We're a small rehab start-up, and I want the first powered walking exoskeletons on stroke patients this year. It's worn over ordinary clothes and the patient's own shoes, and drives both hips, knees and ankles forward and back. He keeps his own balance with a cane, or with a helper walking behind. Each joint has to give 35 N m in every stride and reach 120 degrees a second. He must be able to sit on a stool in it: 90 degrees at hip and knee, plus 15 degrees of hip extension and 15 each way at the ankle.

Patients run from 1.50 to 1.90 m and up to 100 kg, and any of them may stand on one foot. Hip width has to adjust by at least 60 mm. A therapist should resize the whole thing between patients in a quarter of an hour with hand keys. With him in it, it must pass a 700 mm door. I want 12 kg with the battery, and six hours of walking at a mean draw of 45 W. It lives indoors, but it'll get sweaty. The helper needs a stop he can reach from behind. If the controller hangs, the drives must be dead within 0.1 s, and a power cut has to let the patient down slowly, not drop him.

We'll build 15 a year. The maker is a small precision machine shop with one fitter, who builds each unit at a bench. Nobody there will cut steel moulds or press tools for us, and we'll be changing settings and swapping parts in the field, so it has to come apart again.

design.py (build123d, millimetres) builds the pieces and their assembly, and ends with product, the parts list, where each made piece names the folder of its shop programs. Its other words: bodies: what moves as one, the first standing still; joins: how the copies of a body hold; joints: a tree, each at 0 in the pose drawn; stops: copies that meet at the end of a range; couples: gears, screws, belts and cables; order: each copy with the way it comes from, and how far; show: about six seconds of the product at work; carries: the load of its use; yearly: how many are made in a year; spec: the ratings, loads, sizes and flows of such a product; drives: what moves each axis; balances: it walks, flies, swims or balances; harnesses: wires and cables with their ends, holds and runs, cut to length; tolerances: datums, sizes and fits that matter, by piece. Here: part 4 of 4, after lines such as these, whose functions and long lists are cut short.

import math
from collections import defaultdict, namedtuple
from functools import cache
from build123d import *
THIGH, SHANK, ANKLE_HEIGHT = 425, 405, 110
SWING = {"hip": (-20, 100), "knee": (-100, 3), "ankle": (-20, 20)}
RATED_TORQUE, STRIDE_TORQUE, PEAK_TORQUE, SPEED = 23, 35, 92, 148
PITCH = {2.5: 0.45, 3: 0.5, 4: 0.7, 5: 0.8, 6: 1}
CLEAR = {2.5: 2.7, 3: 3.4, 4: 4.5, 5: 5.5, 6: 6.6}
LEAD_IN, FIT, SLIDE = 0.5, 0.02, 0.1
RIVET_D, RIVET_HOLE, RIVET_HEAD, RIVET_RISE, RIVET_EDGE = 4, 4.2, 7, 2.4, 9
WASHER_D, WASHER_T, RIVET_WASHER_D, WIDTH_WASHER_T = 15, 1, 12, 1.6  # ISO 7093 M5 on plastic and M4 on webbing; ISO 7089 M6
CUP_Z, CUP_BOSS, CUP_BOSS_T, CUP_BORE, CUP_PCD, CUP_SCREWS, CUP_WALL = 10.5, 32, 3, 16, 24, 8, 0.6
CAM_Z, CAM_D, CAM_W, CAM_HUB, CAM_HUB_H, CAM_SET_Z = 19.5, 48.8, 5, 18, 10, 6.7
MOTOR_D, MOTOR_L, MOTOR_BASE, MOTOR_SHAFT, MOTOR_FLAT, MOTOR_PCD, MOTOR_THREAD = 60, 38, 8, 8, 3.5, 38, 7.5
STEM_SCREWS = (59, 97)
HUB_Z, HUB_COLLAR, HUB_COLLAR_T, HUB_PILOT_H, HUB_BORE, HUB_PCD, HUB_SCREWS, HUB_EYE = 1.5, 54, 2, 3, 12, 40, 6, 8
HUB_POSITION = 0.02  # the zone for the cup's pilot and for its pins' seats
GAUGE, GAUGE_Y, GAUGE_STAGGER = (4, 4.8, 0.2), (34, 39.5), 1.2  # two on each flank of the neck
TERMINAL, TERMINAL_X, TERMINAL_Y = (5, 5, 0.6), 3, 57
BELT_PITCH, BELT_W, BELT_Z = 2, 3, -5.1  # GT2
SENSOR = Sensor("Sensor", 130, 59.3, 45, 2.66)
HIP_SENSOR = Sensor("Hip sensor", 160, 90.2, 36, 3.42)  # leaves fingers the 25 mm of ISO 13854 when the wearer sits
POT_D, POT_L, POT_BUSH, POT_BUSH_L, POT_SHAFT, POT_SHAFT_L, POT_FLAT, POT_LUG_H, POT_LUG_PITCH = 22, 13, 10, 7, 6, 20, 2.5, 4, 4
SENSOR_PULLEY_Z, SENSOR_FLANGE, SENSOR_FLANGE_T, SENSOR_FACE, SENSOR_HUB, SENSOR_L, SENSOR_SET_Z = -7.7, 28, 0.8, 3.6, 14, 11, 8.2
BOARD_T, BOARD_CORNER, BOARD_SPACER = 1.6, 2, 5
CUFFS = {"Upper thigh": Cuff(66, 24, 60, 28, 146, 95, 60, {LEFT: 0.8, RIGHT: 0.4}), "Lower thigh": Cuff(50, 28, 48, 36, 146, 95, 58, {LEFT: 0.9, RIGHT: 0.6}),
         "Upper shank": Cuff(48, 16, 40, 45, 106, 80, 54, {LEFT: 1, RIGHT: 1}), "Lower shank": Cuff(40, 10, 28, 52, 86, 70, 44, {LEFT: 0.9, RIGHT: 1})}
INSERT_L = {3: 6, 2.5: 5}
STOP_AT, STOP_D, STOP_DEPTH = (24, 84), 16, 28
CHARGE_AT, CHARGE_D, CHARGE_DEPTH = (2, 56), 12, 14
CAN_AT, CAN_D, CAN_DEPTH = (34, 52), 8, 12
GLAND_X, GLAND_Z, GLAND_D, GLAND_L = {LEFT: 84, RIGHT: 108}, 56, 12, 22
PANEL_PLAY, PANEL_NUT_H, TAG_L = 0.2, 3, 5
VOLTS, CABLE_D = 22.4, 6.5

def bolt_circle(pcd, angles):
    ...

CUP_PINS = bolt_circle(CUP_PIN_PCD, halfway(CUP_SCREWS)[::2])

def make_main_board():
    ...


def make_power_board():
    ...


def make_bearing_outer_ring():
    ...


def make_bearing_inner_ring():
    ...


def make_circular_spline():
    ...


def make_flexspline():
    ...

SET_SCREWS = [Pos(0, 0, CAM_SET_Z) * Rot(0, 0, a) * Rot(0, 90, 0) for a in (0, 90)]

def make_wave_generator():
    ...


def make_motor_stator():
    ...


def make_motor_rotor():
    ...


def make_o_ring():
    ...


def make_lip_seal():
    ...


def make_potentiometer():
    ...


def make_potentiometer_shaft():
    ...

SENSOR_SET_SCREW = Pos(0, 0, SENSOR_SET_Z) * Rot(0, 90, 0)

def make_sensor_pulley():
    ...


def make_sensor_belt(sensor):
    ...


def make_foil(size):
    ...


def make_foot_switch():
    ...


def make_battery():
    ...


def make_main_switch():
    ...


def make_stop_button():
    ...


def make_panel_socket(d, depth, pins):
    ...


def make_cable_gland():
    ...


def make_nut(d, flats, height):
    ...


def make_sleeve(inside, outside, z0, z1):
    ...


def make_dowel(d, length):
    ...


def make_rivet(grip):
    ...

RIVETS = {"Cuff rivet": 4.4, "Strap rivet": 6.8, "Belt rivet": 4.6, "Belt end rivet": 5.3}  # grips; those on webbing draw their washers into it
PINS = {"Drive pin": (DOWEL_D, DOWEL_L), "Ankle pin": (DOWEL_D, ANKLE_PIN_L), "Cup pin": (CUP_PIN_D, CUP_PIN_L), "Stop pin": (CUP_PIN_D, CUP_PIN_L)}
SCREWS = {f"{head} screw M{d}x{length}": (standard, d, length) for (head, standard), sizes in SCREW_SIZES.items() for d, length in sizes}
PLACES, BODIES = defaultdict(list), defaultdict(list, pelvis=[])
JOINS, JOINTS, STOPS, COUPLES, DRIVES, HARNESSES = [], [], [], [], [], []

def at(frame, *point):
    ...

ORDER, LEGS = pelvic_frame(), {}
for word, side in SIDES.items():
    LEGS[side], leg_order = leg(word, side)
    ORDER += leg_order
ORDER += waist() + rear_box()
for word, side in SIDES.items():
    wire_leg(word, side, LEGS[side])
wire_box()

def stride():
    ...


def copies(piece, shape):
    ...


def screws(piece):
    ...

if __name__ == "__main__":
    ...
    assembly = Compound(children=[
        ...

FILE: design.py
        *copies("Main board", make_main_board()),  # Main board
        *copies("Power board", make_power_board()),  # Power board
        *copies("Motor stator", make_motor_stator()),  # Motor stator
        *copies("Motor rotor", make_motor_rotor()),  # Motor rotor
        *copies("Circular spline", make_circular_spline()),  # Circular spline
        *copies("Flexspline", make_flexspline()),  # Flexspline
        *copies("Wave generator", make_wave_generator()),  # Wave generator
        *copies("Bearing outer ring", make_bearing_outer_ring()),  # Bearing outer ring
        *copies("Bearing inner ring", make_bearing_inner_ring()),  # Bearing inner ring
        *copies("Lip seal", make_lip_seal()),  # Lip seal
        *copies("O-ring", make_o_ring()),  # O-ring
        *copies("Drive pin", make_dowel(*PINS["Drive pin"])),  # Drive pin
        *copies("Cup pin", make_dowel(*PINS["Cup pin"])),  # Cup pin
        *copies("Stop pin", make_dowel(*PINS["Stop pin"])),  # Stop pin
        *copies("Ankle pin", make_dowel(*PINS["Ankle pin"])),  # Ankle pin
        *copies("Potentiometer", make_potentiometer()),  # Potentiometer
        *copies("Potentiometer shaft", make_potentiometer_shaft()),  # Potentiometer shaft
        *copies("Sensor pulley", make_sensor_pulley()),  # Sensor pulley
        *copies("Sensor belt", make_sensor_belt(SENSOR)),  # Sensor belt
        *copies("Hip sensor belt", make_sensor_belt(HIP_SENSOR)),  # Hip sensor belt
        *copies("Foot switch", make_foot_switch()),  # Foot switch
        *copies("Battery", make_battery()),  # Battery
        *copies("Main switch", make_main_switch()),  # Main switch
        *copies("Stop button", make_stop_button()),  # Stop button
        *copies("Cable gland", make_cable_gland()),  # Cable gland
        *copies("Strain gauge", make_foil(GAUGE)),  # Strain gauge
        *copies("Gauge terminal", make_foil(TERMINAL)),  # Gauge terminal
        *copies("Charge socket", make_panel_socket(CHARGE_D, CHARGE_DEPTH, 2)),  # Charge socket
        *copies("CAN socket", make_panel_socket(CAN_D, CAN_DEPTH, 3)),  # CAN socket
        *copies("Potentiometer nut", make_nut(POT_BUSH, 13, PANEL_NUT_H)),  # Potentiometer nut
        *copies("Stop button nut", make_nut(STOP_D, 19, PANEL_NUT_H)),  # Stop button nut
        *copies("Charge socket nut", make_nut(CHARGE_D, 14, PANEL_NUT_H)),  # Charge socket nut
        *copies("CAN socket nut", make_nut(CAN_D, 10, PANEL_NUT_H)),  # CAN socket nut
        *copies("Cable gland nut", make_nut(GLAND_D, 15, PANEL_NUT_H)),  # Cable gland nut
        *copies("Washer M5", make_sleeve(5.3, WASHER_D, 0, WASHER_T)),  # Washer M5
        *copies("Washer M6", make_sleeve(6.4, 12, 0, WIDTH_WASHER_T)),  # Washer M6
        *copies("Insert M3", make_sleeve(3, 4, -INSERT_L[3], 0)),  # Insert M3
        *copies("Insert M2.5", make_sleeve(2.5, 3.5, -INSERT_L[2.5], 0)),  # Insert M2.5
        *copies("Board spacer", make_sleeve(CLEAR[2.5], 5, 0, BOARD_SPACER)),  # Board spacer
        *copies("Rivet washer", make_sleeve(4.3, RIVET_WASHER_D, 0, WASHER_T)),  # Rivet washer
        *copies("Cuff rivet", make_rivet(RIVETS["Cuff rivet"])),  # Cuff rivet
        *copies("Strap rivet", make_rivet(RIVETS["Strap rivet"])),  # Strap rivet
        *copies("Belt rivet", make_rivet(RIVETS["Belt rivet"])),  # Belt rivet
        *copies("Belt end rivet", make_rivet(RIVETS["Belt end rivet"])),  # Belt end rivet
        *screws("Cap screw M2.5x6"),  # Cap screw M2.5x6
        *screws("Cap screw M3x8"),  # Cap screw M3x8
        *screws("Cap screw M3x10"),  # Cap screw M3x10
        *screws("Cap screw M3x12"),  # Cap screw M3x12
        *screws("Cap screw M4x10"),  # Cap screw M4x10
        *screws("Cap screw M4x14"),  # Cap screw M4x14
        *screws("Cap screw M6x10"),  # Cap screw M6x10
        *screws("Cap screw M6x14"),  # Cap screw M6x14
        *screws("Cap screw M6x16"),  # Cap screw M6x16
        *screws("Cap screw M6x18"),  # Cap screw M6x18
        *screws("Set screw M3x5"),  # Set screw M3x5
        *screws("Button screw M2.5x16"),  # Button screw M2.5x16
        *screws("Button screw M3x4"),  # Button screw M3x4
        *screws("Button screw M3x8"),  # Button screw M3x8
        *screws("Button screw M4x10"),  # Button screw M4x10
        *screws("Button screw M4x16"),  # Button screw M4x16
        *screws("Button screw M5x10"),  # Button screw M5x10
        *screws("Button screw M5x16"),  # Button screw M5x16
        *screws("Button screw M6x10"),  # Button screw M6x10
        *screws("Button screw M6x16"),  # Button screw M6x16
        *screws("Sunk screw M3x8"),  # Sunk screw M3x8
        *screws("Sunk screw M4x10"),  # Sunk screw M4x10
        *screws("Sunk screw M5x16"),  # Sunk screw M5x16
        *screws("Sunk screw M5x20"),  # Sunk screw M5x20
        *screws("Sunk screw M5x25"),  # Sunk screw M5x25
    ])


def made(material, finish, *names, **more):
    return {name: {"folder": name.lower().replace(" ", "_"), "material": material, "finish": finish, **more} for name in names}


def bought(name, material, finish, grams, *threads):
    return {"bought": name, "material": material, "finish": finish, "grams": grams, **({"threads": list(threads)} if threads else {})}


def thread(male, d, pitch, z0, z1, place=Location()):
    return {"male": male, "d": d, "pitch": pitch, "from": at(place, 0, 0, z0), "to": at(place, 0, 0, z1)}


def with_nut(piece, name, material, finish, grams, d, pitch, length):
    return {piece: bought(name, material, finish, grams, thread(True, d, pitch, 0, -length)),
            f"{piece} nut": bought(f"panel nut M{d} x {pitch}", "nickel brass", "nickel", round(d / 8, 1), thread(False, d, pitch, 0, PANEL_NUT_H))}


STEEL = 0.00785  # g a cubic mm
MOTOR = "flat brushless motor 60 x 38, outer rotor, 24 V 100 W, 0.22 N m, Hall sensors"
GEAR = "strain wave reducer, short cup component set 20, 160 to 1, 28 N m rated, 64 repeated, 95 for a moment"
BEARING = "crossed roller bearing 50 x 66 x 8, split outer ring, 7.2 kN static"
POT = "precision potentiometer 22 mm, 10k, 0.25% linear, 340 degrees, no end stops"

product = {
    "name": "Six-joint gait rehabilitation exoskeleton",
    "yearly": 15,
    "pieces": {
        **made("aluminium 7075-T6", "black anodised", "Joint housing", "Motor flange", "Output arm", "Ankle arm", "Outer bar", "Inner bar", "Hip bar", "Cuff block", "Foot bracket"),
        **made("aluminium 7075-T6", "black anodised", "Clamp ring", "Sensor bracket", "Hip sensor bracket", "Footplate", "Belt chafe"),
        **made("aluminium 7075-T6", "aluminium", "Output hub", "Joint pulley", "Side bow", "Rear bar", "Brace spacer", "Side key", "Back key", "Cuff spacer", *[f"{size} carrier" for size in CUFFS]),
        **made("aluminium 7075-T6", "aluminium", "Hip stop ring", "Knee stop ring", "Ankle stop ring"),  # bare, in the gear's grease
        **made("stainless steel 304", "polished stainless steel", "Strap tab"),
        **made("foam", "#3c3d42 foam", *[f"{size} liner" for size in CUFFS], "Sole liner"),
        **made("foam", "black foam", *[f"{size} pad" for size in CUFFS], "Joint pad", "Battery tray"),
        **made("cork", "#3c3d42 cork", "Left insole", "Right insole"),
        **made("foam", "white foam", "Waist liner"),
        **made("fabric", "#1b2a55 fabric", "Liner cover"),
        **made("fabric", "#232326 fabric", *[f"{size} strap" for size in CUFFS], "Instep strap", "Instep flap", "Forefoot strap", "Forefoot flap", "Toe strap",
               "Instep band", "Forefoot band", "Strap patch", "Pad loop", "Waist belt", "Battery strap"),  # webbing with hook-and-loop tape sewn on
        **made("rubber NR", "black rubber", "Tread", "Ball tread", "Toe tread"),
        **made("PP", "#eadfc4 plastic", "Waist brace"),
        **made("PA12", "#26262a plastic", "Motor cap"),
        **made("resin", "clear", "Board guard", "Left ankle guard", "Right ankle guard"),
        **made("PET", "#a9a8b6 plastic", "Rating plate"),
        **made("PA12", "white plastic", "Box", "Lid"),
        **made("FR4", "green", "Joint board", "Main board", "Power board"),
        "Motor stator": bought(MOTOR, "steel", "bright steel", 290, *[thread(False, 4, PITCH[4], 0, MOTOR_THREAD, Pos(x, y)) for x, y in bolt_circle(MOTOR_PCD, 3)]),
        "Motor rotor": bought(MOTOR, "steel", "bright steel", 180),
        "Circular spline": bought(GEAR, "cast iron", "grey steel", 70),
        "Flexspline": bought(GEAR, "alloy steel", "bright steel", 20),
        "Wave generator": bought(GEAR, "bearing steel", "bright steel", 40, *[thread(False, 3, PITCH[3], MOTOR_SHAFT / 2, CAM_HUB / 2, place) for place in SET_SCREWS]),
        "Bearing outer ring": bought(BEARING, "bearing steel", "ground steel", 45),
        "Bearing inner ring": bought(BEARING, "bearing steel", "ground steel", 35),
        "Lip seal": bought("rotary lip seal 55 x 61 x 2.5, NBR", "rubber NBR", "black rubber", 1.5),
        "O-ring": {"bought": "ORING 67x1.5"},
        **{pin: bought(f"hardened dowel pin {d} m6 x {length}, steel, ISO 8734", "hardened steel, 60 HRC", "ground steel", round(STEEL * math.pi * d * d / 4 * length, 2))
           for pin, (d, length) in PINS.items()},
        **with_nut("Potentiometer", POT, "aluminium", "black anodised", 12, POT_BUSH, 0.75, POT_BUSH_L),
        "Potentiometer shaft": bought(POT, "stainless steel", "stainless steel", 5),
        "Sensor pulley": bought("timing pulley GT2, 40 teeth, 3 mm belt, bore 6", "aluminium 6061", "aluminium", 8, thread(False, 3, PITCH[3], POT_SHAFT / 2, SENSOR_HUB / 2, SENSOR_SET_SCREW)),
        **{f"{kind.name} belt": bought(f"timing belt round-tooth 2 mm, 3 wide, endless, {kind.teeth * BELT_PITCH} long, {kind.teeth} teeth", "rubber", "#d8d4c8 rubber", 1)
           for kind in (SENSOR, HIP_SENSOR)},
        "Strain gauge": bought("foil strain gauge 350 ohm, 1.5 mm grid, with leads", "polyimide", "#c98a2b plastic", 0.02),

        "Gauge terminal": bought("bondable solder terminal, 4 pads", "polyimide", "copper", 0.05),
        "Foot switch": bought("force-sensing resistor, film, 18 mm, with tail", "PET", "dark grey plastic", 0.5),
        "Battery": bought("LiFePO4 battery pack 7S, 22.4 V 16 Ah, with 30 A protection board, thermistor and XT60 lead", "battery", "#2a4f9e plastic", 3500),
        "Main switch": bought("rectangular rocker switch 31 x 25, cut-out 28.5 x 22, 1-pole, 16 A", "pa66", "black plastic", 12.5),
        **with_nut("Stop button", "emergency stop button 16 mm, 30 mm head, twist release, 1 NC", "pa6", "red plastic", 16, STOP_D, 1, 9),
        **with_nut("Charge socket", "DC barrel socket, panel 5.5 x 2.5, M12, 30 V 5 A", "pa6", "black plastic", 3, CHARGE_D, 1, CHARGE_DEPTH),
        **with_nut("CAN socket", "M8 panel socket, 3 pins", "nickel brass", "nickel", 5, CAN_D, 0.5, CAN_DEPTH),
        **with_nut("Cable gland", "cable gland M12 x 1.5, cable 3.5 to 7 mm, nylon", "pa6", "light grey plastic", 4, GLAND_D, 1.5, 8),
        **{name: {"bought": f"{standard} M{d}x{length}", "finish": "black steel"} for name, (standard, d, length) in SCREWS.items()},  # 10.9 or 12.9, each with a locking patch on its thread
        "Washer M5": bought(f"large or penny washer ISO7093 M5, {WASHER_D} x {WASHER_T}, zinc steel", "mild steel", "zinc steel", 1.21),
        "Washer M6": {"bought": "ISO7089 M6"},
        **{f"Insert M{d}": {"bought": f"INSERT M{d}x{length}"} for d, length in INSERT_L.items()},
        "Board spacer": bought("round spacer M2.5 x 5, bore 2.7, outside 5, nylon", "pa6", "white plastic", 0.1),
        "Rivet washer": bought(f"large or penny washer ISO7093 M4, {RIVET_WASHER_D} x {WASHER_T}, zinc steel", "mild steel", "black steel", 0.77),
        **{rivet: {"bought": f"RIVET {RIVET_D}x{grip}", "finish": "nickel" if "Belt" in rivet else "black steel"} for rivet, grip in RIVETS.items()},
    },
    "bodies": BODIES,
    "joins": JOINS,
    "joints": JOINTS,
    "stops": STOPS,
    "couples": COUPLES,
    "drives": DRIVES,
    "harnesses": HARNESSES,
    "order": ORDER,
    "tolerances": {"Output hub": {"features": [{"at": [(CUP_BORE - FIT) / 2, 0, CUP_Z + HUB_PILOT_H / 2], "size": "h8", "position": HUB_POSITION},
                                               *[{"at": [x, y, CUP_Z - 1], "size": "H7", "position": HUB_POSITION} for x, y in CUP_PINS]]}},
    "show": [{"move": {"left hip": 5, "left knee": -30}, "seconds": 0.4}, *stride(), *stride()],
    "balances": True,  # it walks, but its wearer keeps the balance, with a cane or a helper
    "carries": [{"on": ["Right insole-1"], "newtons": 1000},  # a wearer of 100 kg on the standing foot; the legs have no tool or payload of their own
                {"on": ["Lower thigh carrier-2"], "newtons": round(1000 * STRIDE_TORQUE / (THIGH - STEM_SCREWS[1])), "way": [1, 0, 0]}],  # his thigh against a stride's hip torque
    "spec": {"grams": 12000, "volts": VOLTS, "watts": 45, "run_hours": 6,  # the mean draw in walking
             "loads": [{"joint": f"right {joint}", "newton_metres": STRIDE_TORQUE} for joint in SWING]},
}
